Data-centre technicians need a ready-made patch cord that joins transceivers and patch panels through twelve single-mode fibres at once. They work in crowded racks, often by feel and with the equipment running. They must be able to plug and unplug one cord by hand without disturbing its neighbours, and a tug on the cable must neither open the connection nor strain the glass.

The product is a 3 m MPO to MPO fibre cable with a female plug at each end. Ports follow IEC 61754-7, with IEC 61754-5 ferrules and faces angled at 8 degrees. Sites already use a round 3.0 mm cable with a 2.0 mm jacket bore and aramid yarn, and the cord must use it too. Each optical face has to arrive clean and untouched. Use is indoors and dry.

This is a middle-priced product: cost matters, but a failed link costs more than a cord. The maker is a general connector firm with a tool room, machining, die casting, sheet-metal work, plastics and rubber processing, wire forming, plating, bonding and cable assembly. It has the usual catalogue and subcontract suppliers.

| Target or limit | Value |
|---|---|
| Yearly volume | 200,000 cords |
| Coupling sleeve's section (standard) | 12.4 x 7.7 mm at most |
| Ferrule's end ahead of the catch, free (standard) | 8.8 to 9.2 mm |
| Force between mated faces (standard) | 7.8 to 11.8 N |
| Return force on coupling sleeve, mated (standard) | 2.9 to 6.9 N |
| Force to release | under 30 N |
| Pull on cable, straight / sideways | 50 N / 13 N |
| Cable bend radius | 30 mm or more |
| Each plug as shipped, without the free cable | 70 mm long, 5 g at most |
| Insertion / return loss | 0.35 dB at most / 60 dB or more |
| Temperature | -10 to 60 °C |

## Design

**Two forces that must not meet**

The faces need a steady push of 7.8 to 11.8 N, while the cable may be pulled with 50 N. If the pull reaches the ferrule, the faces part. So there are two load paths:

- Contact: ferrule, spacer, main spring, spring push, housing, adapter.
- Cable pull: yarn, crimp, spring push, housing, adapter. The fibres stay loose in the jacket.

Both paths pass through the joint between spring push and housing, which therefore carries about 60 N.

**Choices along the load path**

| Choice | Alternative | Why it loses |
|---|---|---|
| Yarn crimped on a ribbed post | Clamp only the jacket | 50 N / 3.9 mm² = 13 MPa in soft PVC, which would creep and load the glass |
| Round main spring | Oval spring in the flat cavity | In 3.2 mm of height, 0.5 mm wire leaves 2.2 mm inside, so it can't wait on the 3.0 mm jacket during termination |
| Snap hooks on the spring push | Weld it to the housing | A weld can't be opened to rework the ferrule |
| Housing in filled PBT | Die-cast zinc | About 0.55 cm³ weighs 0.85 g in PBT and 3.7 g in zinc, which takes the plug past 5 g |

**A ferrule that floats, then finds its centre**

The housing only aligns the plug roughly; the mate's pins do the fine work. The ferrule's 7.0 x 3.0 mm flange rests in a tapered seat. Once pushed back it has 0.1 mm of play a side in a 7.2 x 3.2 mm cavity, and the taper centres it again on return.

The ferrule's end stands 9.0 mm ahead of the catch and moves back 0.7 mm on mating. The main spring has 0.5 mm wire, 4.1 mm outside diameter, eight active coils and a free length of 14 mm. Its rate is 70,000 x 0.5⁴ / (8 x 3.6³ x 8) = 1.47 N/mm. Fitted at 8.1 mm it gives 8.6 N, and mated 9.7 N. The spring push's arm tips stop the ferrule after 1.6 mm. The spring is then 6.5 mm long, clear of its 5 mm solid length.

A round spring needs a round channel. The housing therefore grows from 4.95 mm high at the nose to 5.5 mm behind it, which leaves about 0.5 mm of wall over the channel.

**Locking with a sleeve, inside 12.4 x 7.7 mm**

The catch faces slope at 45 degrees, so a pull tries to spread the adapter's arms. The sleeve holds them in. At rest its front stands 0.4 mm ahead of the catch; pulled back 2.5 mm, it uncovers the arms.

Return springs above and below would have only (7.7 - 5.5) / 2 = 1.1 mm. They go at the sides, half sunk in the housing. Each has 0.22 mm wire, 1.35 mm outside diameter, 20 active coils and a free length of 10.3 mm. A pair has a rate of 1.42 N/mm and gives 3.1 N at rest and 6.7 N pulled back. With 9.8 mm it would give only 2.4 N at rest, 0.5 N below the standard's limit.

The sleeve snaps over the key and a barb opposite it. Their rear ends form its forward stop, and the housing's flange is its rear stop.

**Hooks that tighten under pull**

Two arms on the spring push reach forward to windows in the housing. Bending a 0.95 mm arm by 0.55 mm over 8.3 mm strains it by 1.5 x 0.95 x 0.55 / 8.3² = 1.1%. At 60 N each hook bears 30 N on about 0.5 x 2.4 mm, or 25 MPa. This force acts 0.8 mm outside the arm's middle, so the arm sees more: 30 x 0.8 / 0.47 mm³ + 30 / 2.9 mm² = 61 MPa. The hook faces are raked 10 degrees, so a pull draws them outward. They must overshoot by 0.1 mm to drop in, and a 0.2 mm seam behind the housing allows it. Six crush ribs, each biting 0.02 mm, take the play out of the tongue.

**Gripping yarn on a hollow post**

The post's 3.2 mm bore lets it wait on the jacket, so the post is a thin tube. Its four ribs are 4.8 mm across. The crimped brass closes to 4.73 mm across its inner flats and pinches the yarn on the crests. Too loose a crimp lets the yarn slip, and too tight a one crushes the post. The ribs are held to ±0.03 mm, the die to ±0.02 mm and the brass wall, which is ironed, to ±0.01 mm. A wall drawn only to ±0.02 mm and closed to 4.75 mm could leave 0.02 mm of squeeze, or 29 N of grip against a 50 N pull. At the tight limit both squeeze the post alike.

At the other end the crimp presses the jacket from 3.0 to 2.8 mm, onto a support tube. The tube's 1.5 mm bore leaves the 1.1 mm fibre bundle free to slide.

**Pieces, materials and processes**

At 200,000 cords, most pieces run to 400,000 a year, which pays for moulds and press tools.

| Piece | Material | Process and what it asks |
|---|---|---|
| Housing | PBT-GF30 | Moulded; cores from both ends, side slides for grooves and windows |
| Spring push, spacer | PBT-GF30 | Moulded; a core draws out between arms or studs |
| Sleeve | PA6 V0 | Moulded with a core from each end; unfilled, since it stretches when snapped on |
| Dust cap | PP | Moulded; low bumps strip off the core |
| Boot | TPE | Moulded; slides form the slots and open before the lip strips |
| Ferrule boot | Silicone | Moulded round a blade |
| Main and sleeve springs | Stainless 304 | Coiled |
| Crimp sleeve | Brass C260, nickel-plated | Blanked, drawn, ironed, trimmed |
| Support tube | Stainless 304 | Cut from tube and tumbled |

The ferrule is bought in filled PPS, because its holes must lie within 0.001 mm. Cable and heat-cured epoxy are bought too.

**Threading the rear parts on first**

1. Thread boot, crimp sleeve, spring push and main spring onto the cable and slide them back. Strip the jacket and insert the support tube.
2. Bond the fibres into a ribbon. Add spacer, ferrule boot and ferrule, then fill with epoxy, cure and polish at 8 degrees.
3. Hold both sleeve springs in the housing with a nest and snap the sleeve on from the front.
4. Bring spacer, main spring and spring push forward, enter the ferrule in the housing and snap the spring push home.
5. Spread the yarn over the post, crimp yarn and jacket, and push the boot on.
6. Test the loss and fit the dust caps.

Two pins through the sleeve's side holes press the hooks in again for rework.

**Check against the brief**

The longer boot or clipped-on guide named below for the bend radius is still to be designed and isn't in the model, which has the short boot alone.

| Target | Verdict |
|---|---|
| 200,000 a year | Moulds and press tools suit it; the hours for bonding, polishing and testing 400,000 plugs, and the cost, are to be worked out before release |
| Sleeve's section | Met as moulded, 12.3 x 7.6 mm. Growth of 0.8% uses up the width margin and PA6 takes up moisture, so conditioned parts are to be measured |
| Ferrule's end | Met at nominal size, 9.0 mm; the moulded seat's position is to be measured |
| Face force | Met by calculation at nominal size, 9.7 N; the spring's scatter is to be measured against the 1.9 N left to the nearer limit |
| Sleeve return force | To be tested: 3.7 N if the adapter holds the sleeve 0.4 mm back, 3.1 N if it doesn't, and 6.7 N pulled back. The last two are only 0.2 N inside the limits, less than coiled springs may scatter, so their force is still to be measured |
| Release under 30 N | To be tested: springs take 6.7 N, latch friction is unknown |
| By hand and by feel, among neighbours | To be tried in a full panel: the fluted sleeve is 11 mm long, but room for fingers isn't shown |
| 50 N straight pull | To be tested, crimp, hooked arms and sleeve walls alike: estimated crimp grip is 189 N, and at the loose limit 0.06 mm of the 0.13 mm squeeze is left, or 87 N. Strain on the glass is still to be worked out, from the yarn's stretch at 50 N and the fibres' slack |
| 13 N side pull | To be tested: 13 x 11.3 mm on the post's 6.4 mm³ gives 23 MPa, and 13 x 14.3 mm on the slotted tongue's 7 mm³ or so gives 27 MPa |
| 30 mm bend radius | Met in a loose coil, drawn with a bend radius of over 50 mm; missed under a hard side pull, where the boot prevents a kink but doesn't hold the radius. A quarter turn would need 47 mm of boot behind the crimp, and so an 89 mm plug. To the buyer, before release: may it grow so, or may a separate curved guide be clipped on? |
| 70 mm, 5 g | Met, 61.5 mm and 3.5 g |
| Optical loss | To be tested on every cord |
| -10 to 60 °C | To be tested, above all creep of the crimped post when warm |
| Clean face | Met for touch: the cap stays 0.7 mm clear of the face. Cleanness isn't shown: a cleaning and a microscope inspection must be added between loss test and capping. The cap doesn't seal against water |

The other weak spots are the sleeve's front side walls, which hold the arms, are 0.68 mm thick in the middle and 0.5 mm at the edges of the arms' room, and have a tool hole each, and the housing's 0.4 mm walls beside the spring grooves. Both come from fitting the standard section and stay open: their stress under the cable's pull is to be worked out before release, and walls that fail need a stronger material, since the section leaves almost no room to thicken them.

design.py (build123d, millimetres) builds the pieces and their assembly, and ends with product, the parts list, where each made piece names the folder of its shop programs. Its other words: bodies: what moves as one, the first standing still; joins: how the copies of a body hold; joints: a tree, each at 0 in the pose drawn; holds_by: the pair that keeps a setting, or hand, or load; loose: taken away before the rest moves; flexible: thin and springy; stops: copies that meet at the end of a range; springs: their two ends; cables: drawn only; order: each copy with the way it comes from, and how far; show: about six seconds of the product at work; set: formed after fitting; yearly: how many are made in a year; spec: the ratings, loads, sizes and flows of such a product; tools: tool points with their payload.

FILE: design.py
import math

from build123d import *

# A plug is built along z: the housing's tip is z = 0, the cable leaves toward +z, the key is on +y.

DRAFT = 0.5
PLAY = 0.1  # a side, between mouldings that slide

# Plug face to IEC 61754-7 (MPO)
NOSE_W, NOSE_H, NECK_W, CHANNEL_H, LEAD_IN = 9.54, 4.95, 8.44, 3.0, 0.3
RIDGE_Z, CATCH_Z, RECESS_END = 6.3, 8.0, 10.2
KEY_W, KEY_TOP, KEY_RAMP, LATCH_ROOM = 2.5, 3.1, 1.0, 10.95

# Ferrule to IEC 61754-5 (MT): twelve fibres, angled, without pins; a catalogue part, graded to 0.001
MT_W, MT_H, MT_FLANGE_W, MT_FLANGE_H = 6.4, 2.45, 7.0, 3.0
MT_FACE, MT_SHOULDER, MT_END, POLISH = -1.0, 5.0, 7.0, 8
GUIDE_D, GUIDE_PITCH, GUIDE_CHAMFER = 0.7, 4.6, 0.15
FIBRES, FIBRE_D, FIBRE_HOLE_D, FIBRE_PITCH, FIBRE_PROUD = 12, 0.125, 0.126, 0.25, 0.002
ENTRY_D, FUNNEL_Z, FUNNEL_L = 0.24, 0.5, 0.5  # each fibre's groove, and the funnel from it into the hole
MATED, FERRULE_TRAVEL = 0.7, 1.6
WINDOW_W, WINDOW_Z, RAMP_Z, RIBBON_Z, WINDOW_END = 3.2, 1.5, 2.8, 3.5, 4.0
POCKET_W, POCKET_H, POCKET_CHAMFER = 3.5, 1.3, 0.1

# Ferrule boot and spacer
DAM_SQUEEZE, DAM_END, DAM_LEAD_IN, SLIT_W, SLIT_H = 0.05, 8.5, 0.2, 3.1, 0.3
SPACER_W, SPACER_H, SPACER_T, STUD_D, STUD_L = 5.2, 3.1, 1.0, 0.5, 0.6
SEAT_T, SEAT_SLOT, SPIGOT_L, SPIGOT_TAPER = 0.8, 0.9, 0.8, 15

# Sleeve, a tenth under the standard's largest
SLEEVE_W, SLEEVE_H, WAIST_H, SIDE_R = 12.3, 7.6, 7.0, 7.0
SLEEVE_Z, SLEEVE_END, SLEEVE_TRAVEL = 7.6, 18.6, 2.5
LATCH_ROOM_END, STOP_Z = 10.0, 10.4
BAND_L, LIP_L = 3.2, 0.8
FLUTES, FLUTE_PITCH, FLUTE_R, FLUTE_DEPTH = 7, 1.0, 0.6, 0.1
TOOL_HOLE_D, TOOL_HOLE_MOUTH, TOOL_HOLE_Z = 1.1, 1.5, 9.2

# Housing
BODY_Z, BODY_H, CORNER = 8.8, 5.5, 0.4
FLANGE_W, FLANGE_H, FLANGE_T = 10.4, 6.6, 0.8
FLANGE_Z = SLEEVE_END + SLEEVE_TRAVEL
HOUSING_END = FLANGE_Z + FLANGE_T
CAVITY_W, CAVITY_H = MT_FLANGE_W + 2 * PLAY, MT_FLANGE_H + 2 * PLAY
THROAT_Z, CAVITY_Z = MT_SHOULDER - 2 * PLAY, MT_SHOULDER + PLAY  # the ends of the ferrule's tapered seat
BORE_Z, GROOVE_D, GROOVE_END, MOUTH_CHAMFER = 9.2, 1.45, 18.5, 0.2
HOOK_WINDOW_Z, HOOK_Z, HOOK_RAKE = 8.4, 10.0, 10  # raked, so that a pull draws the hooks into their windows

# Springs
MAIN_D, MAIN_WIRE = 4.1, 0.5
MAIN_Z, MAIN_END = 10.2, 18.3
SIDE_D, SIDE_WIRE, SIDE_X = 1.35, 0.22, 4.85

# Spring push
SEAM = 0.2  # lets the hooks overshoot and drop in
PUSH_Z, PUSH_END, PUSH_CHAMFER = HOUSING_END + SEAM, 25.0, 1.5
ARM_T, ARM_H, ARM_ROOT_R, ARM_LEAD_IN = 0.95, 3.1, 0.4, 0.25
HOOK_H, HOOK_X, HOOK_LAND, HOOK_ROOT_R = 2.4, 4.15, 0.3, 0.1
TONGUE_SLOT, CRUSH, CRUSH_RIB_R, CRUSH_RIB_X = 2.2, 0.02, 0.4, 3.0
POST_D, POST_L, POST_BORE = 4.5, 5.0, 3.2  # the bore slides back over the jacket while the ferrule is fitted
POST_RIBS, POST_RIB_D, POST_RIB_PITCH, POST_RIB_FLANK = 4, 4.8, 1.0, 0.2
POST_END = PUSH_END + POST_L

# Cable, crimp sleeve and support tube
CABLE_D = 3.0
CORE_D, BUNDLE_D, YARN_T = 2.0, 1.1, 0.1
PINCHED_D, PINCHED_YARN_T = 2.8, 0.03  # as crimped: the jacket on its tube, and the yarn on the post (0.04 when loose)
CRIMP_T, CRIMP_GAP, CRIMP_STEP, CRIMP_CONE_END, CRIMP_L = 0.4, 0.8, 4.5, 6.0, 10.5
CRIMP_HEXES = (5.53, 5.7), (3.55, 3.9)  # across flats and corners, on the post and on the jacket
CRIMP_Z = PUSH_END + CRIMP_GAP
JACKET_Z, CRIMP_END = CRIMP_Z + CRIMP_CONE_END, CRIMP_Z + CRIMP_L
TUBE_D, TUBE_WALL, TUBE_L = CORE_D - 2 * YARN_T, 0.15, 5.5
TUBE_Z = (JACKET_Z + CRIMP_END - TUBE_L) / 2

# Boot
BOOT_L = 30.5
BOOT_OUTLINE = [(3.3, 0), (3.5, 0.2), (3.1, 12.5), (2.7, 20), (2.25, 24), (2.1, BOOT_L)]  # radius, length
# Loose on the jacket, tight on the large hexagon, with a lip that drops in before the crimp sleeve
BOOT_BORE = [(1.55, BOOT_L), (1.72, CRIMP_GAP + CRIMP_L), (1.8, CRIMP_GAP + CRIMP_CONE_END), (2.6, CRIMP_GAP + CRIMP_STEP),
             (2.65, CRIMP_GAP), (2.4, CRIMP_GAP), (2.4, 0.2), (2.6, 0)]
SLOT_Z, SLOT_PITCH = 12.6, 2.65
SLOTS = [(5.3, 0.5), (5.0, 0.5), (4.7, 0.9), (4.1, 0.9), (3.5, 0.9), (3.3, 0.9), (3.2, 0.9)]  # length, width
BOOT_END = PUSH_END + BOOT_L

# Dust cap
CAP_W, CAP_H, CAP_MOUTH, CAP_SHOULDER = 11.4, 7.2, 7.4, -2.0
CAP_TIP, CAP_TIP_W, CAP_WALL = -6.0, 2.5, 1.0
CAP_RIB_W, CAP_RIB_L, CAP_RIB_H, CAP_RIB_Z = 7.5, 1.4, 0.3, 1.8  # the same rib underneath
DIMPLE_D, DIMPLE_DEPTH, DIMPLE_Z = 1.4, 0.15, 4.9
GRIP_Z, GRIP_W, GRIP_LAND, GRIP_RAMP, GRIP_PITCH, GRIP_BITE = 5.0, 0.8, 0.5, 1.5, 5.0, 0.15
CAP_OFF = 16

POSES = [((-67.5, -88, 4.4), -0.5, 1.7, 0), ((70.5, -78.5, 6.7), 189, 1.0, -43)]
BOOT_ROLLS = (20, -30)
COIL_STEP = 45
COIL = [
    [(79.5, 5), (69, 3.5), (69, 8), (71, 9), (72.5, 8), (78.5, 4.5), (83.5, 5.5), (81.5, 5.5)],
    [(79.5, 1.5), (76.5, 5), (77.5, 6), (79, 9.5), (77.5, 7.5), (78.5, 8), (74, 4.5), (72, 3)],
    [(72, 5), (70.5, 7), (73, 6.5), (79.5, 6), (83, 10), (81.5, 10), (80.5, 7.5), (78, 4.5)],
    [(77.5, 7.5), (73.5, 6), (74.5, 3.5), (77.5, 2), (80.5, 2), (83, 1.5), (83, 2), (83.5, 2.5)],
    [(83.5, 2), (77, 1.5), (69.5, 2), (68.5, 3), (72, 3), (76, 2.5), (77, 3), (75.5, 2.5)],
    [(73, 2), (65.5, 4), (65.5, 5.5), (70, 6), (76, 4), (82, 5), (86.5, 3.5)],
]

ON_Z = (Align.CENTER, Align.CENTER, Align.MIN)


def barrel(width, height):
    """The section of the flanges: two flats between curved sides."""
    with BuildSketch() as section:
        Rectangle(width, height)
        for side in (1, -1):
            with Locations((side * (width / 2 - SIDE_R), 0)):
                Circle(SIDE_R, mode=Mode.INTERSECT)
    return section.sketch


def chamfered(width, height):
    with BuildSketch() as section:
        Rectangle(width, height)
        chamfer(section.vertices(), CORNER)
    return section.sketch


def turned(outline):
    """A solid of revolution about z, from (radius, z) corners."""
    with BuildPart() as solid:
        with BuildSketch(Plane.XZ):
            Polygon(*outline, align=None)
        revolve(axis=Axis.Z)
    return solid.part


def polished_face():
    return Plane.XY.offset(MT_FACE).rotated((-POLISH, 0, 0))


def cavity_draft(z):
    """How far each wall of the housing's cavity has opened at z."""
    return (z - CAVITY_Z) * math.tan(math.radians(DRAFT))


def housing_cavity():
    """The mouth in which the ferrule floats, the tapered seat that leads it in and centres it, the room behind, and the main spring's bore"""
    mouth = HOUSING_END - MOUTH_CHAMFER
    with BuildPart() as cavity:
        with BuildSketch(Plane.XY.offset(THROAT_Z)):
            Rectangle(MT_W + 2 * PLAY, MT_H + 2 * PLAY)
        extrude(amount=-THROAT_Z, taper=-2 * DRAFT)
        with BuildSketch(Plane.XY.offset(THROAT_Z)):
            Rectangle(MT_W + 2 * PLAY, MT_H + 2 * PLAY)
        for z, wider in ((CAVITY_Z, 0), (mouth, cavity_draft(mouth)), (HOUSING_END, cavity_draft(mouth) + MOUTH_CHAMFER)):
            with BuildSketch(Plane.XY.offset(z)):
                Rectangle(CAVITY_W + 2 * wider, CAVITY_H + 2 * wider)
        loft(ruled=True)
        with BuildSketch(Plane.XY.offset(BORE_Z)):
            Circle(MAIN_D / 2 + PLAY)
        extrude(amount=HOUSING_END - BORE_Z, taper=-DRAFT)
    return cavity.part


def hook_face(x):
    """The point, x from the axis, of the raked face on which a hook meets its window."""
    return x, HOOK_Z + (x - CAVITY_W / 2) * math.tan(math.radians(HOOK_RAKE))


def make_housing():
    nose, neck = NOSE_W / 2, NECK_W / 2
    with BuildPart() as housing:
        with BuildSketch():
            add(chamfered(NOSE_W, NOSE_H))
        extrude(amount=BODY_Z)
        chamfer(housing.edges().group_by(Axis.Z)[0], LEAD_IN)
        with BuildSketch(Plane.XY.offset(BODY_Z)):
            add(chamfered(NOSE_W, BODY_H))
        extrude(amount=GROOVE_END - BODY_Z)
        # The neck's curved sides run flush into the flange; its front is the sleeve springs' seat
        with BuildSketch(Plane.XY.offset(GROOVE_END)):
            add(barrel(FLANGE_W, BODY_H))
        extrude(amount=FLANGE_Z - GROOVE_END)
        with BuildSketch(Plane.XY.offset(FLANGE_Z)):
            add(barrel(FLANGE_W, FLANGE_H))
        extrude(amount=FLANGE_T)
        # The key and the barb opposite end together, as the sleeve's forward stop
        with BuildSketch(Plane.YZ):
            Polygon((0, LEAD_IN), (NOSE_H / 2, LEAD_IN), (KEY_TOP, LEAD_IN + KEY_RAMP), (KEY_TOP, STOP_Z), (-KEY_TOP, STOP_Z),
                    (-KEY_TOP, BODY_Z + KEY_RAMP), (-BODY_H / 2, BODY_Z), (0, BODY_Z), align=None)
        extrude(amount=KEY_W / 2, both=True)
        # Channels, catch ridges with 45 degree ramps, and recesses for the adapter's latches
        with BuildSketch(Plane.XZ):
            Polygon((neck - LEAD_IN, 0), (nose, 0), (nose, RIDGE_Z + nose - neck), (neck, RIDGE_Z), (neck, LEAD_IN), align=None)
            Polygon((nose, CATCH_Z - nose + neck), (nose, RECESS_END), (neck, RECESS_END), (neck, CATCH_Z), align=None)
            mirror(about=Plane.YZ)
        extrude(amount=CHANNEL_H / 2, both=True, mode=Mode.SUBTRACT)
        # Grooves for the sleeve springs
        with BuildSketch(Plane.XY.offset(HOOK_Z)):
            with GridLocations(2 * SIDE_X, 0, 2, 1):
                Circle(GROOVE_D / 2)
        extrude(amount=GROOVE_END - HOOK_Z, mode=Mode.SUBTRACT)
        # Windows for the spring push's hooks
        with BuildSketch(Plane.XZ):
            Polygon((CAVITY_W / 2, HOOK_WINDOW_Z), (neck, HOOK_WINDOW_Z), hook_face(neck), hook_face(CAVITY_W / 2), align=None)
            mirror(about=Plane.YZ)
        extrude(amount=HOOK_H / 2 + PLAY, both=True, mode=Mode.SUBTRACT)
        add(housing_cavity(), mode=Mode.SUBTRACT)
    return housing.part


def sleeve_room():
    """In front, room for the adapter's latches, the key and the barb; behind, the guide and the springs' seats"""
    guide, latch = chamfered(NOSE_W + 2 * PLAY, BODY_H + 2 * PLAY), LATCH_ROOM / 2
    with BuildPart() as room:
        with BuildSketch(Plane.XY.offset(SLEEVE_Z)):
            add(guide)
            Rectangle(KEY_W + 4 * PLAY, 2 * (KEY_TOP + PLAY))
        extrude(amount=STOP_Z - SLEEVE_Z)
        # A chamfer leads the sleeve over the latches
        with BuildSketch(Plane.XZ):
            Polygon((0, SLEEVE_Z), (latch + LEAD_IN, SLEEVE_Z), (latch, SLEEVE_Z + LEAD_IN), (latch, LATCH_ROOM_END), (0, LATCH_ROOM_END), align=None)
            mirror(about=Plane.YZ)
        extrude(amount=CHANNEL_H / 2 + PLAY, both=True)
        with BuildSketch(Plane.XY.offset(STOP_Z)):
            add(guide)
        extrude(amount=SLEEVE_END - STOP_Z, taper=-DRAFT)
        with BuildSketch(Plane.XY.offset(STOP_Z)):
            with GridLocations(2 * SIDE_X, 0, 2, 1):
                Circle(GROOVE_D / 2)
        extrude(amount=SLEEVE_END - STOP_Z, taper=-DRAFT)
        # Room for the housing's neck when the sleeve is pulled back
        with BuildSketch(Plane.XY.offset(SLEEVE_END)):
            add(barrel(FLANGE_W + 4 * PLAY, BODY_H + 4 * PLAY))
        extrude(amount=GROOVE_END - SLEEVE_TRAVEL - 2 * PLAY - SLEEVE_END)
        # Funnels take in the springs' ends as the sleeve goes on
        with Locations([(x, 0, SLEEVE_END - LEAD_IN) for x in (SIDE_X, -SIDE_X)]):
            Cone(GROOVE_D / 2, GROOVE_D / 2 + LEAD_IN, LEAD_IN, align=ON_Z)
    return room.part


def make_sleeve():
    step, centre = (SLEEVE_H - WAIST_H) / 2, SLEEVE_W / 2 - SIDE_R
    band, lip = SLEEVE_Z + BAND_L, SLEEVE_END - LIP_L
    with BuildPart() as sleeve:
        # Curved sides with their grip flutes
        with BuildSketch(Plane.XZ):
            with Locations((centre, SLEEVE_Z)):
                Rectangle(SIDE_R, SLEEVE_END - SLEEVE_Z, align=Align.MIN)
            with Locations((SLEEVE_W / 2 + FLUTE_R - FLUTE_DEPTH, (band + lip) / 2)):
                with GridLocations(0, FLUTE_PITCH, 1, FLUTES):
                    Circle(FLUTE_R, mode=Mode.SUBTRACT)
        revolve(axis=Axis((centre, 0, 0), (0, 0, 1)))
        split(bisect_by=Plane.YZ)
        # Hole for the tool that frees the hooks
        with Locations(Plane.YZ.offset(SLEEVE_W / 2) * Pos(0, TOOL_HOLE_Z)):
            CounterSinkHole(TOOL_HOLE_D / 2, TOOL_HOLE_MOUTH / 2, counter_sink_angle=90)
        mirror(about=Plane.YZ)
        # Front band, waist and rear lip
        with BuildSketch(Plane.YZ):
            Polygon((SLEEVE_H / 2, SLEEVE_Z), (SLEEVE_W, SLEEVE_Z), (SLEEVE_W, SLEEVE_END), (SLEEVE_H / 2, SLEEVE_END), (SLEEVE_H / 2, lip),
                    (WAIST_H / 2, lip - step), (WAIST_H / 2, band + step), (SLEEVE_H / 2, band), align=None)
            mirror(about=Plane.YZ)
        extrude(amount=SLEEVE_W, both=True, mode=Mode.SUBTRACT)
        add(sleeve_room(), mode=Mode.SUBTRACT)
    return sleeve.part


def push_bore():
    with BuildPart() as bore:
        with BuildSketch(Plane.XY.offset(POST_END)):
            Circle(POST_BORE / 2)
        extrude(amount=MAIN_END - POST_END, taper=-DRAFT)
    return bore.part


def post_ribs():
    """(radius, z) corners along the crimp post's ribs up to its end."""
    root, crest = POST_D / 2, POST_RIB_D / 2
    rib = [(root, POST_RIB_PITCH / 2 + POST_RIB_FLANK), (crest, POST_RIB_PITCH / 2), (crest, POST_RIB_FLANK), (root, 0)]
    return [(r, POST_END - k * POST_RIB_PITCH - back) for k in reversed(range(POST_RIBS)) for r, back in rib]


def make_spring_push():
    outer, inner, tip = CAVITY_W / 2, CAVITY_W / 2 - ARM_T, MT_END + FERRULE_TRAVEL
    flange_t, rear_r = PUSH_END - PUSH_Z, FLANGE_W / 2 - PUSH_CHAMFER
    sunk = CRUSH_RIB_R - cavity_draft(MAIN_END) - CRUSH
    with BuildPart() as push:
        # Flange, coned at 45 degrees toward the boot
        with BuildSketch(Plane.XY.offset(PUSH_Z)):
            add(barrel(FLANGE_W, FLANGE_H))
        extrude(amount=flange_t)
        with Locations((0, 0, PUSH_Z)):
            Cone(rear_r + flange_t, rear_r, flange_t, align=ON_Z, mode=Mode.INTERSECT)
        # Slotted tongue with the main spring's seat, and two hooked arms whose tips stop the ferrule
        with BuildSketch(Plane.XY.offset(MAIN_END)):
            Rectangle(CAVITY_W, ARM_H)
            Circle(MAIN_D / 2 + PLAY)
            Rectangle(TONGUE_SLOT, FLANGE_H, mode=Mode.SUBTRACT)
        extrude(amount=PUSH_Z - MAIN_END)
        with BuildSketch(Plane.XZ):
            Polygon((inner + ARM_LEAD_IN, tip), (outer, tip), (outer, MAIN_END), (inner, MAIN_END), (inner, HOOK_Z), align=None)
            mirror(about=Plane.YZ)
        extrude(amount=ARM_H / 2, both=True)
        roots = push.edges().filter_by(Axis.Y).filter_by_position(Axis.Z, MAIN_END - PLAY, MAIN_END + PLAY)
        fillet(roots.filter_by_position(Axis.X, -inner - PLAY, inner + PLAY), ARM_ROOT_R)
        with BuildSketch(Plane.XZ) as hook:
            Polygon((outer, tip), (HOOK_X, HOOK_Z - HOOK_LAND), hook_face(HOOK_X), hook_face(outer), (outer, MAIN_END), (inner, HOOK_Z), align=None)
            fillet(hook.vertices().sort_by_distance(hook_face(outer))[0], HOOK_ROOT_R)
            mirror(about=Plane.YZ)
        extrude(amount=HOOK_H / 2, both=True)
        # Six crush ribs follow the cavity's draft and wedge the tongue, so that a side pull doesn't rock the hooks
        with BuildSketch(Plane.XY.offset(MAIN_END)):
            with GridLocations(CAVITY_W - 2 * sunk, 0, 2, 1):
                Circle(CRUSH_RIB_R)
            with GridLocations(2 * CRUSH_RIB_X, CAVITY_H - 2 * sunk, 2, 2):
                Circle(CRUSH_RIB_R)
        extrude(amount=PUSH_Z - MAIN_END, taper=-DRAFT)
        # Ribbed crimp post
        add(turned([(0, PUSH_END), (POST_D / 2, PUSH_END), *post_ribs(), (0, POST_END)]))
        add(push_bore(), mode=Mode.SUBTRACT)
    return push.part


def glue_room():
    """The ferrule's window: its floor ramps up into a groove for each fibre, which goes on as a bore and a funnel."""
    with BuildPart() as room:
        with BuildSketch(Plane.YZ):
            Polygon((0, WINDOW_Z), (MT_H / 2, WINDOW_Z), (MT_H / 2, WINDOW_END), (-FIBRE_PITCH, WINDOW_END), (-FIBRE_PITCH, RIBBON_Z), (0, RAMP_Z), align=None)
        extrude(amount=WINDOW_W / 2, both=True)
        with GridLocations(FIBRE_PITCH, 0, FIBRES, 1):
            add(turned([(0, FUNNEL_Z), (FIBRE_HOLE_D / 2, FUNNEL_Z), (ENTRY_D / 2, FUNNEL_Z + FUNNEL_L), (ENTRY_D / 2, RIBBON_Z), (0, RIBBON_Z)]))
    return room.part


def make_ferrule():
    with BuildPart() as ferrule:
        with BuildSketch(Plane.XY.offset(MT_SHOULDER)):
            Rectangle(MT_W, MT_H)
        extrude(amount=2 * MT_FACE - MT_SHOULDER)
        with Locations((0, 0, MT_SHOULDER)):
            Box(MT_FLANGE_W, MT_FLANGE_H, MT_END - MT_SHOULDER, align=ON_Z)
        with Locations((0, 0, WINDOW_END)):
            Box(POCKET_W, POCKET_H, MT_END - WINDOW_END, align=ON_Z, mode=Mode.SUBTRACT)
        chamfer(ferrule.faces().sort_by(Axis.Z)[-1].inner_wires()[0].edges(), POCKET_CHAMFER)
        add(glue_room(), mode=Mode.SUBTRACT)
        # Two guide holes, and the row of fibre holes between them
        with BuildSketch(Plane.XY.offset(MT_END)):
            with GridLocations(GUIDE_PITCH, 0, 2, 1):
                Circle(GUIDE_D / 2)
            with GridLocations(FIBRE_PITCH, 0, FIBRES, 1):
                Circle(FIBRE_HOLE_D / 2)
        extrude(amount=2 * MT_FACE - MT_END, mode=Mode.SUBTRACT)
        # Chamfers catch the mate's pins
        with Locations([(x, 0, MT_FACE) for x in (GUIDE_PITCH / 2, -GUIDE_PITCH / 2)]):
            Cone(GUIDE_D / 2 + 2 * GUIDE_CHAMFER, GUIDE_D / 2, 2 * GUIDE_CHAMFER, mode=Mode.SUBTRACT)
        split(bisect_by=polished_face())
    return ferrule.part


def make_ferrule_boot():
    """Dams the epoxy, and stands out behind the ferrule as a grip and a support for the ribbon."""
    with BuildPart() as boot:
        with BuildSketch(Plane.XY.offset(WINDOW_END)):
            Rectangle(POCKET_W + DAM_SQUEEZE, POCKET_H + DAM_SQUEEZE)
        extrude(amount=DAM_END - WINDOW_END)
        chamfer(boot.edges().filter_by(Axis.X).group_by(Axis.Z)[0], DAM_LEAD_IN)
        with BuildSketch(Plane.XY.offset(WINDOW_END)):
            Rectangle(SLIT_W, SLIT_H)
        extrude(amount=DAM_END - WINDOW_END, mode=Mode.SUBTRACT)
    return boot.part

def spacer_room():
    """Room for the ferrule boot, then a slot for the ribbon."""
    with BuildPart() as room:
        with BuildSketch(Plane.XY.offset(MT_END)):
            Rectangle(POCKET_W + 2 * PLAY, POCKET_H + 2 * PLAY)
        extrude(amount=MAIN_Z - SEAT_T - MT_END)
        with BuildSketch(Plane.XY.offset(MT_END)):
            Rectangle(POCKET_W + 2 * PLAY, SEAT_SLOT)
        extrude(amount=MAIN_Z + SPIGOT_L - MT_END)
    return room.part

def make_spacer():
    """Takes the main spring's push from a round seat with a spigot to the ferrule; two studs locate it in the guide holes."""
    with BuildPart() as spacer:
        with Locations((0, 0, MT_END)):
            Box(SPACER_W, SPACER_H, SPACER_T, align=ON_Z)
            Box(POCKET_W + 2 * PLAY, SPACER_H, MAIN_Z - SEAT_T - MT_END, align=ON_Z)
        with BuildSketch(Plane.XY.offset(MAIN_Z)):
            Circle(MAIN_D / 2)
            Rectangle(MAIN_D, SEAT_SLOT, mode=Mode.SUBTRACT)
        extrude(amount=-SEAT_T)
        with BuildSketch(Plane.XY.offset(MAIN_Z)):
            Circle((MAIN_D - PLAY) / 2 - MAIN_WIRE)
        extrude(amount=SPIGOT_L, taper=SPIGOT_TAPER)
        with BuildSketch(Plane.XY.offset(MT_END)):
            with GridLocations(GUIDE_PITCH, 0, 2, 1):
                Circle(STUD_D / 2)
        extrude(amount=-STUD_L)
        add(spacer_room(), mode=Mode.SUBTRACT)
    return spacer.part


def make_fibres():
    """The cable's fibres: stripped glass, bonded ribbon, then a loose bundle that slides in the jacket."""
    with BuildPart() as fibres:
        with BuildSketch(Plane.XY.offset(DAM_END)):
            Rectangle(FIBRES * FIBRE_PITCH, FIBRE_PITCH)
        with BuildSketch(Plane.XY.offset(HOUSING_END)):
            Circle(BUNDLE_D / 2)
        loft()
        extrude(fibres.faces().sort_by(Axis.Z)[-1], BOOT_END - HOUSING_END)
        extrude(fibres.faces().sort_by(Axis.Z)[0], DAM_END - RIBBON_Z)
        with BuildSketch(Plane.XY.offset(RIBBON_Z)):
            with GridLocations(FIBRE_PITCH, 0, FIBRES, 1):
                Circle(FIBRE_D / 2)
        extrude(amount=2 * MT_FACE - RIBBON_Z)
        split(bisect_by=polished_face().offset(-FIBRE_PROUD))
    return fibres.part


def make_epoxy():
    """Fills window, grooves and funnels; the film that the fibres draw on through their holes to the face is too thin to draw"""
    with BuildPart() as epoxy:
        add(glue_room())
        add(make_fibres(), mode=Mode.SUBTRACT)
    return epoxy.part


def make_yarn():
    """The cable's aramid: it lines the jacket, is spread from the jacket's end over the post, and is pinched on the crests of its ribs."""
    core, neck, ribs = CORE_D / 2, JACKET_Z - YARN_T, post_ribs()
    on_post = [ribs[1], *ribs[-2:]]  # straight from the first crest to the last, then down to the post's end
    return turned([*[(r + PINCHED_YARN_T, z) for r, z in on_post], (core, neck), (core, BOOT_END),
                   (core - YARN_T, BOOT_END), (core - YARN_T, neck), *reversed(on_post)])


def make_jacket():
    """The cable's end inside the boot. Pinched between crimp sleeve and support tube, it keeps its bore and flows lengthwise."""
    return turned([(CORE_D / 2, JACKET_Z), (PINCHED_D / 2, JACKET_Z), (PINCHED_D / 2, CRIMP_END), (CABLE_D / 2, CRIMP_END + CABLE_D - PINCHED_D),
                   (CABLE_D / 2, BOOT_END), (CORE_D / 2, BOOT_END)])


def tube(outer, wall, length):
    with BuildPart() as solid:
        with BuildSketch():
            Circle(outer / 2)
            Circle(outer / 2 - wall, mode=Mode.SUBTRACT)
        extrude(amount=length)
    return solid.part


def make_support_tube():
    """Bears the jacket's crimp from inside, so that the fibres slide free."""
    return tube(TUBE_D, TUBE_WALL, TUBE_L)


def make_crimp_sleeve():
    """As crimped: one hexagon presses the yarn onto the post's ribs, the other the jacket onto the support tube."""
    (big_flats, big), (small_flats, small) = CRIMP_HEXES
    bore = [(big / 2 - CRIMP_T, 0), (big / 2 - CRIMP_T, CRIMP_STEP), (PINCHED_D / 2, CRIMP_CONE_END), (PINCHED_D / 2, CRIMP_L)]
    with BuildPart() as crimp:
        add(turned([*bore, (small / 2, CRIMP_L), (small / 2, CRIMP_CONE_END), (big / 2, CRIMP_STEP), (big / 2, 0)]))
        for flats, start, end in ((big_flats, 0, CRIMP_STEP), (small_flats, CRIMP_CONE_END, CRIMP_L)):
            with BuildSketch(Plane.XY.offset(start)):
                Circle(flats)
                RegularPolygon(flats / 2, 6, major_radius=False, mode=Mode.SUBTRACT)
            extrude(amount=end - start, mode=Mode.SUBTRACT)
        # The brass keeps its wall: six inner flats close just under the ribs' diameter and press the yarn into their crests
        with BuildSketch():
            Circle((big - CRIMP_T) / 2)
            RegularPolygon(big_flats / 2 - CRIMP_T, 6, major_radius=False, mode=Mode.SUBTRACT)
        extrude(amount=CRIMP_STEP)
    return crimp.part


def boot_slot(row):
    """Each row of slots is a quarter turn from the last."""
    with BuildPart() as slot:
        with BuildSketch(Plane.XZ if row % 2 else Plane.YZ):
            with Locations((0, SLOT_Z + row * SLOT_PITCH)):
                SlotOverall(*SLOTS[row])
        extrude(amount=BOOT_L, both=True)
    return slot.part


def make_boot():
    with BuildPart() as boot:
        add(turned(BOOT_OUTLINE + BOOT_BORE))
        add([boot_slot(row) for row in range(len(SLOTS))], mode=Mode.SUBTRACT)
    return boot.part


def drafted(width, height):
    """A rectangle whose sides lean in from the middle, both ways."""
    x, y = width / 2 - height / 2 * math.tan(math.radians(2 * DRAFT)), height / 2
    with BuildSketch() as section:
        Polygon((width / 2, 0), (x, y), (-x, y), (-width / 2, 0), (-x, -y), (x, -y), align=None)
    return section.sketch


def cap_room():
    """Takes nose and key; the housing's tip seats on a ledge, so that the ferrule's face stands free"""
    with BuildPart() as room:
        with BuildSketch():
            Rectangle(NOSE_W + 2 * PLAY, NOSE_H + PLAY)
            Rectangle(KEY_W + 2 * PLAY, KEY_TOP + PLAY / 2, align=(Align.CENTER, Align.MIN))
        extrude(amount=CAP_MOUTH, taper=-DRAFT)
        for z, width, height in ((CAP_TIP + CAP_WALL, CAP_TIP_W - CAP_WALL, CAP_WALL), (CAP_SHOULDER, NECK_W - 2 * LEAD_IN, NOSE_H - CAP_WALL)):
            with BuildSketch(Plane.XY.offset(z)):
                Rectangle(width, height)
        loft()
        extrude(room.faces().filter_by(Plane.XY).filter_by_position(Axis.Z, CAP_SHOULDER, CAP_SHOULDER), -CAP_SHOULDER)
        # Four bumps pinch the nose near the mouth, where the broad walls spring
        crest, foot = NOSE_H / 2 - GRIP_BITE, NOSE_H / 2 + 2 * PLAY
        for x in (GRIP_PITCH / 2, -GRIP_PITCH / 2):
            with BuildSketch(Plane.YZ.offset(x)):
                Polygon((crest, GRIP_Z), (foot, GRIP_Z - GRIP_RAMP), (foot, GRIP_Z + GRIP_LAND + GRIP_RAMP), (crest, GRIP_Z + GRIP_LAND), align=None)
                mirror(about=Plane.YZ)
            extrude(amount=GRIP_W / 2, both=True, mode=Mode.SUBTRACT)
    return room.part


def make_dust_cap():
    with BuildPart() as cap:
        for z, width, height in ((CAP_TIP, CAP_TIP_W, CAP_TIP_W), (CAP_SHOULDER, CAP_W, CAP_H), (CAP_MOUTH, CAP_W, CAP_H)):
            with BuildSketch(Plane.XY.offset(z)):
                add(drafted(width, height))
        loft(ruled=True)
        with Locations((0, 0, CAP_RIB_Z)):
            Box(CAP_RIB_W, CAP_H + 2 * CAP_RIB_H, CAP_RIB_L)
        with Locations(Plane.ZY.offset(CAP_W / 2 - DIMPLE_DEPTH) * Pos(DIMPLE_Z, 0)):
            Cone(DIMPLE_D / 4, DIMPLE_D / 2, DIMPLE_DEPTH, align=ON_Z, mode=Mode.SUBTRACT)
        add(cap_room(), mode=Mode.SUBTRACT)
    return cap.part


def make_main_spring():
    return tube(MAIN_D, MAIN_WIRE, MAIN_END - MAIN_Z)


def make_sleeve_spring():
    return tube(SIDE_D, SIDE_WIRE, GROOVE_END - STOP_Z)


PLUGS = [Pos(tip) * Rot(Z=heading) * Rot(Y=droop) * Rot(X=roll) * Plane.YZ.location for tip, heading, droop, roll in POSES]


def spot(n, z, x=0):
    """A point of plug n."""
    return (PLUGS[n - 1] * Pos(x, 0, z)).position


def rearward(n):
    return Plane(PLUGS[n - 1]).z_dir


def coil():
    """Points and directions of the cable's free length, from the right boot to the left one."""
    stations = [station for turn in COIL for station in turn]
    points = [Vector(0, -radius, height).rotate(Axis.Z, -COIL_STEP * (k + 1)) for k, (radius, height) in enumerate(stations)]
    path = Spline(spot(2, BOOT_END), *points, spot(1, BOOT_END), tangents=(rearward(2), -rearward(1)), tangent_scalars=(1, 1))
    steps = 2 * len(points)
    return [["cord", path @ (k / steps), path % (k / steps)] for k in range(steps + 1)]


def slide(n, body, axis, travel):
    return {"name": f"{body} {n}", "type": "slide", "on": "cord", "moves": f"{body} {n}", "at": spot(n, CATCH_Z), "axis": axis, "range": [0, travel]}


def seated(copy, n, body, fixed_z, moving_z, x=0):
    return {"copy": copy, "from": ["cord", spot(n, fixed_z, x)], "to": [f"{body} {n}", spot(n, moving_z, x)]}


def terminate(n):
    """The steps that build plug n on its end of the cable."""
    def from_front(piece, travel):
        return {"put": [f"{piece}-{n}"], "from": -rearward(n), "travel": travel}

    def from_cable(piece, z):
        return {"put": [f"{piece}-{n}"], "from": rearward(n), "travel": BOOT_END + 2 - z}

    # Yarn and fibres are in the cable from the start and only bared
    # Boot, crimp sleeve, spring push and main spring are threaded on first and wait on the jacket, which leaves 33 mm of fibre free for the tools
    return [
        {"put": [f"Jacket-{n}"], "from": [0, 0, 1], "travel": 20},
        from_front("Support tube", 10),
        {"put": [f"Fibres-{n}"], "in_place": "threaded"},
        from_front("Spacer", 15),
        from_front("Ferrule boot", 10),
        from_front("Ferrule", 10),
        {"put": [f"Epoxy-{n}"], "in_place": "poured"},
        from_cable("Main spring", MAIN_Z),
        from_cable("Spring push", MT_END),
        # A nest holds the sleeve springs in their grooves while the sleeve goes on
        {"group": f"shell-{n}", "steps": [
            {"put": [f"Housing-{n}"]},
            {"put": [f"Sleeve spring-{2 * n - 1}"], "from": Plane(PLUGS[n - 1]).x_dir, "travel": 5},
            {"put": [f"Sleeve spring-{2 * n}"], "from": -Plane(PLUGS[n - 1]).x_dir, "travel": 5},
            from_front("Sleeve", 25)]},
        from_front("@shell", 25),
        {"put": [f"Yarn-{n}"], "in_place": "opened"},
        from_cable("Crimp sleeve", CRIMP_Z),
        from_cable("Boot", PUSH_END),
        from_front("Dust cap", CAP_OFF),
    ]


if __name__ == "__main__":
    housing, sleeve, push, cap, boot, crimp = make_housing(), make_sleeve(), make_spring_push(), make_dust_cap(), make_boot(), make_crimp_sleeve()
    ferrule, ferrule_boot, spacer, main_spring, sleeve_spring = make_ferrule(), make_ferrule_boot(), make_spacer(), make_main_spring(), make_sleeve_spring()
    fibres, epoxy, yarn, jacket, support = make_fibres(), make_epoxy(), make_yarn(), make_jacket(), make_support_tube()
    assembly = Compound(children=[
        *[plug * housing for plug in PLUGS],  # Housing
        *[plug * sleeve for plug in PLUGS],  # Sleeve
        *[plug * Pos(x, 0, STOP_Z) * sleeve_spring for plug in PLUGS for x in (SIDE_X, -SIDE_X)],  # Sleeve spring
        *[plug * ferrule for plug in PLUGS],  # Ferrule
        *[plug * ferrule_boot for plug in PLUGS],  # Ferrule boot
        *[plug * fibres for plug in PLUGS],  # Fibres
        *[plug * epoxy for plug in PLUGS],  # Epoxy
        *[plug * spacer for plug in PLUGS],  # Spacer
        *[plug * Pos(0, 0, MAIN_Z) * main_spring for plug in PLUGS],  # Main spring
        *[plug * push for plug in PLUGS],  # Spring push
        *[plug * yarn for plug in PLUGS],  # Yarn
        *[plug * jacket for plug in PLUGS],  # Jacket
        *[plug * Pos(0, 0, TUBE_Z) * support for plug in PLUGS],  # Support tube
        *[plug * Pos(0, 0, CRIMP_Z) * crimp for plug in PLUGS],  # Crimp sleeve
        *[plug * Pos(0, 0, PUSH_END) * Rot(Z=roll) * boot for plug, roll in zip(PLUGS, BOOT_ROLLS)],  # Boot
        *[plug * cap for plug in PLUGS],  # Dust cap
    ])

ENDS = (1, 2)
YELLOW, GREEN, BLACK = "#f6dc32 plastic", "#58c436 plastic", "#2d2a2a plastic"
MOVING = {"cap": ["Dust cap"], "sleeve": ["Sleeve"], "ferrule": ["Ferrule", "Ferrule boot", "Fibres", "Epoxy", "Spacer"]}
JOINS = [("Spring push", "Housing", "snap"), ("Sleeve", "Housing", "snap"), ("Boot", "Crimp sleeve", "press"), ("Crimp sleeve", "Spring push", "crimp"),
         ("Crimp sleeve", "Jacket", "crimp"), ("Crimp sleeve", "Yarn", "crimp"), ("Yarn", "Spring push", "crimp"), ("Yarn", "Support tube", "crimp"),
         ("Epoxy", "Ferrule", "glue"), ("Epoxy", "Fibres", "glue"), ("Ferrule boot", "Ferrule", "press")]
STOPS = [("cap", 0, "Dust cap", "Housing"), ("sleeve", 0, "Sleeve", "Housing"), ("sleeve", SLEEVE_TRAVEL, "Sleeve", "Housing"),
         ("ferrule", 0, "Ferrule", "Housing"), ("ferrule", FERRULE_TRAVEL, "Ferrule", "Spring push")]
SHOW = [("cap", CAP_OFF, 1.2), ("ferrule", MATED, 0.7), ("sleeve", SLEEVE_TRAVEL, 1), ("ferrule", 0, 0.7), ("sleeve", 0, 1), ("cap", 0, 1.2)]

product = {
    "name": "MPO to MPO single-mode patch cord, 12 fibres, 3 m",
    "yearly": 200000,
    "pieces": {
        "Housing": {"folder": "housing", "material": "PBT-GF30", "finish": BLACK},
        "Sleeve": {"folder": "sleeve", "material": "PA6 V0", "finish": GREEN},
        "Sleeve spring": {"folder": "sleeve_spring", "material": "stainless steel 304", "finish": "stainless steel"},
        "Ferrule": {"bought": "MT ferrule IEC 61754-5, 12 fibres, single-mode, angled", "material": "PPS-GF40", "finish": "#505050 plastic"},
        "Ferrule boot": {"folder": "ferrule_boot", "material": "silicone", "finish": "black rubber"},
        "Spacer": {"folder": "spacer", "material": "PBT-GF30", "finish": BLACK},
        "Main spring": {"folder": "main_spring", "material": "stainless steel 304", "finish": "stainless steel"},
        "Spring push": {"folder": "spring_push", "material": "PBT-GF30", "finish": BLACK},
        "Crimp sleeve": {"folder": "crimp_sleeve", "material": "brass C260", "finish": "nickel", "set": True},
        "Support tube": {"folder": "support_tube", "material": "stainless steel 304", "finish": "stainless steel"},
        "Boot": {"folder": "boot", "material": "TPE", "finish": BLACK},
        "Dust cap": {"folder": "dust_cap", "material": "PP", "finish": BLACK, "flexible": True},  # its 1 mm walls spring over the nose
        "Jacket": {"bought": "jacket of the fibre cable, 12 x OS2, round 3 mm", "material": "PVC", "finish": YELLOW},
        "Yarn": {"bought": "aramid yarn of the fibre cable", "material": "fabric", "finish": "#e6cd78 plastic"},
        "Fibres": {"bought": "fibres of the fibre cable, 12 x 9/125", "material": "glass", "finish": "#3c8cdc plastic"},
        "Epoxy": {"bought": "two-part heat-cured epoxy", "material": "resin", "finish": "#8c4614 plastic"},
    },
    "bodies": {"cord": ["Housing-1", "Housing-2"]} | {f"{body} {n}": [f"{piece}-{n}" for piece in pieces] for n in ENDS for body, pieces in MOVING.items()},
    "joins": [[f"{a}-{n}", f"{b}-{n}", how] for n in ENDS for a, b, how in JOINS],
    "joints": [joint for n in ENDS for joint in (
        slide(n, "cap", -rearward(n), CAP_OFF) | {"loose": True, "holds_by": [f"Dust cap-{n}", f"Housing-{n}"]},
        slide(n, "sleeve", rearward(n), SLEEVE_TRAVEL),
        slide(n, "ferrule", rearward(n), FERRULE_TRAVEL))],
    "stops": [{"joint": f"{joint} {n}", "at": at, "between": [f"{a}-{n}", f"{b}-{n}"]} for n in ENDS for joint, at, a, b in STOPS],
    "springs": [spring for n in ENDS for spring in (
        seated(f"Main spring-{n}", n, "ferrule", MAIN_END, MAIN_Z),
        seated(f"Sleeve spring-{2 * n - 1}", n, "sleeve", GROOVE_END, STOP_Z, SIDE_X),
        seated(f"Sleeve spring-{2 * n}", n, "sleeve", GROOVE_END, STOP_Z, -SIDE_X))],
    "cables": [{"d": CABLE_D, "finish": YELLOW, "through": coil()}],  # bought on the reel: 12 x OS2 in aramid, cut to 3 m
    "order": [step for n in ENDS for step in terminate(n)],
    "show": [{"move": {f"{joint} {n}": to for n in ENDS}, "seconds": seconds} for joint, to, seconds in SHOW],
    "spec": {
        "mates": [[f"{piece}-{n}", face] for n in ENDS for piece, face in (("Sleeve", "MPO plug"), ("Ferrule", "MT ferrule"))],
        "swap": {"pull": rearward(1), "grip": "Sleeve-1", "release": "sleeve 1", "tools": False},
        "loads": [{"on": "Spring push-1", "newtons": 50, "way": rearward(1), "at": spot(1, POST_END)},  # straight pull on the cable
                  {"on": "Crimp sleeve-1", "newtons": 13, "way": [0, 0, -1], "at": spot(1, CRIMP_END)},  # side pull
                  {"joint": "sleeve 1", "newtons": 30}],
        "grams": 7,  # the two plugs alone; the cable between them adds 20
    },
}
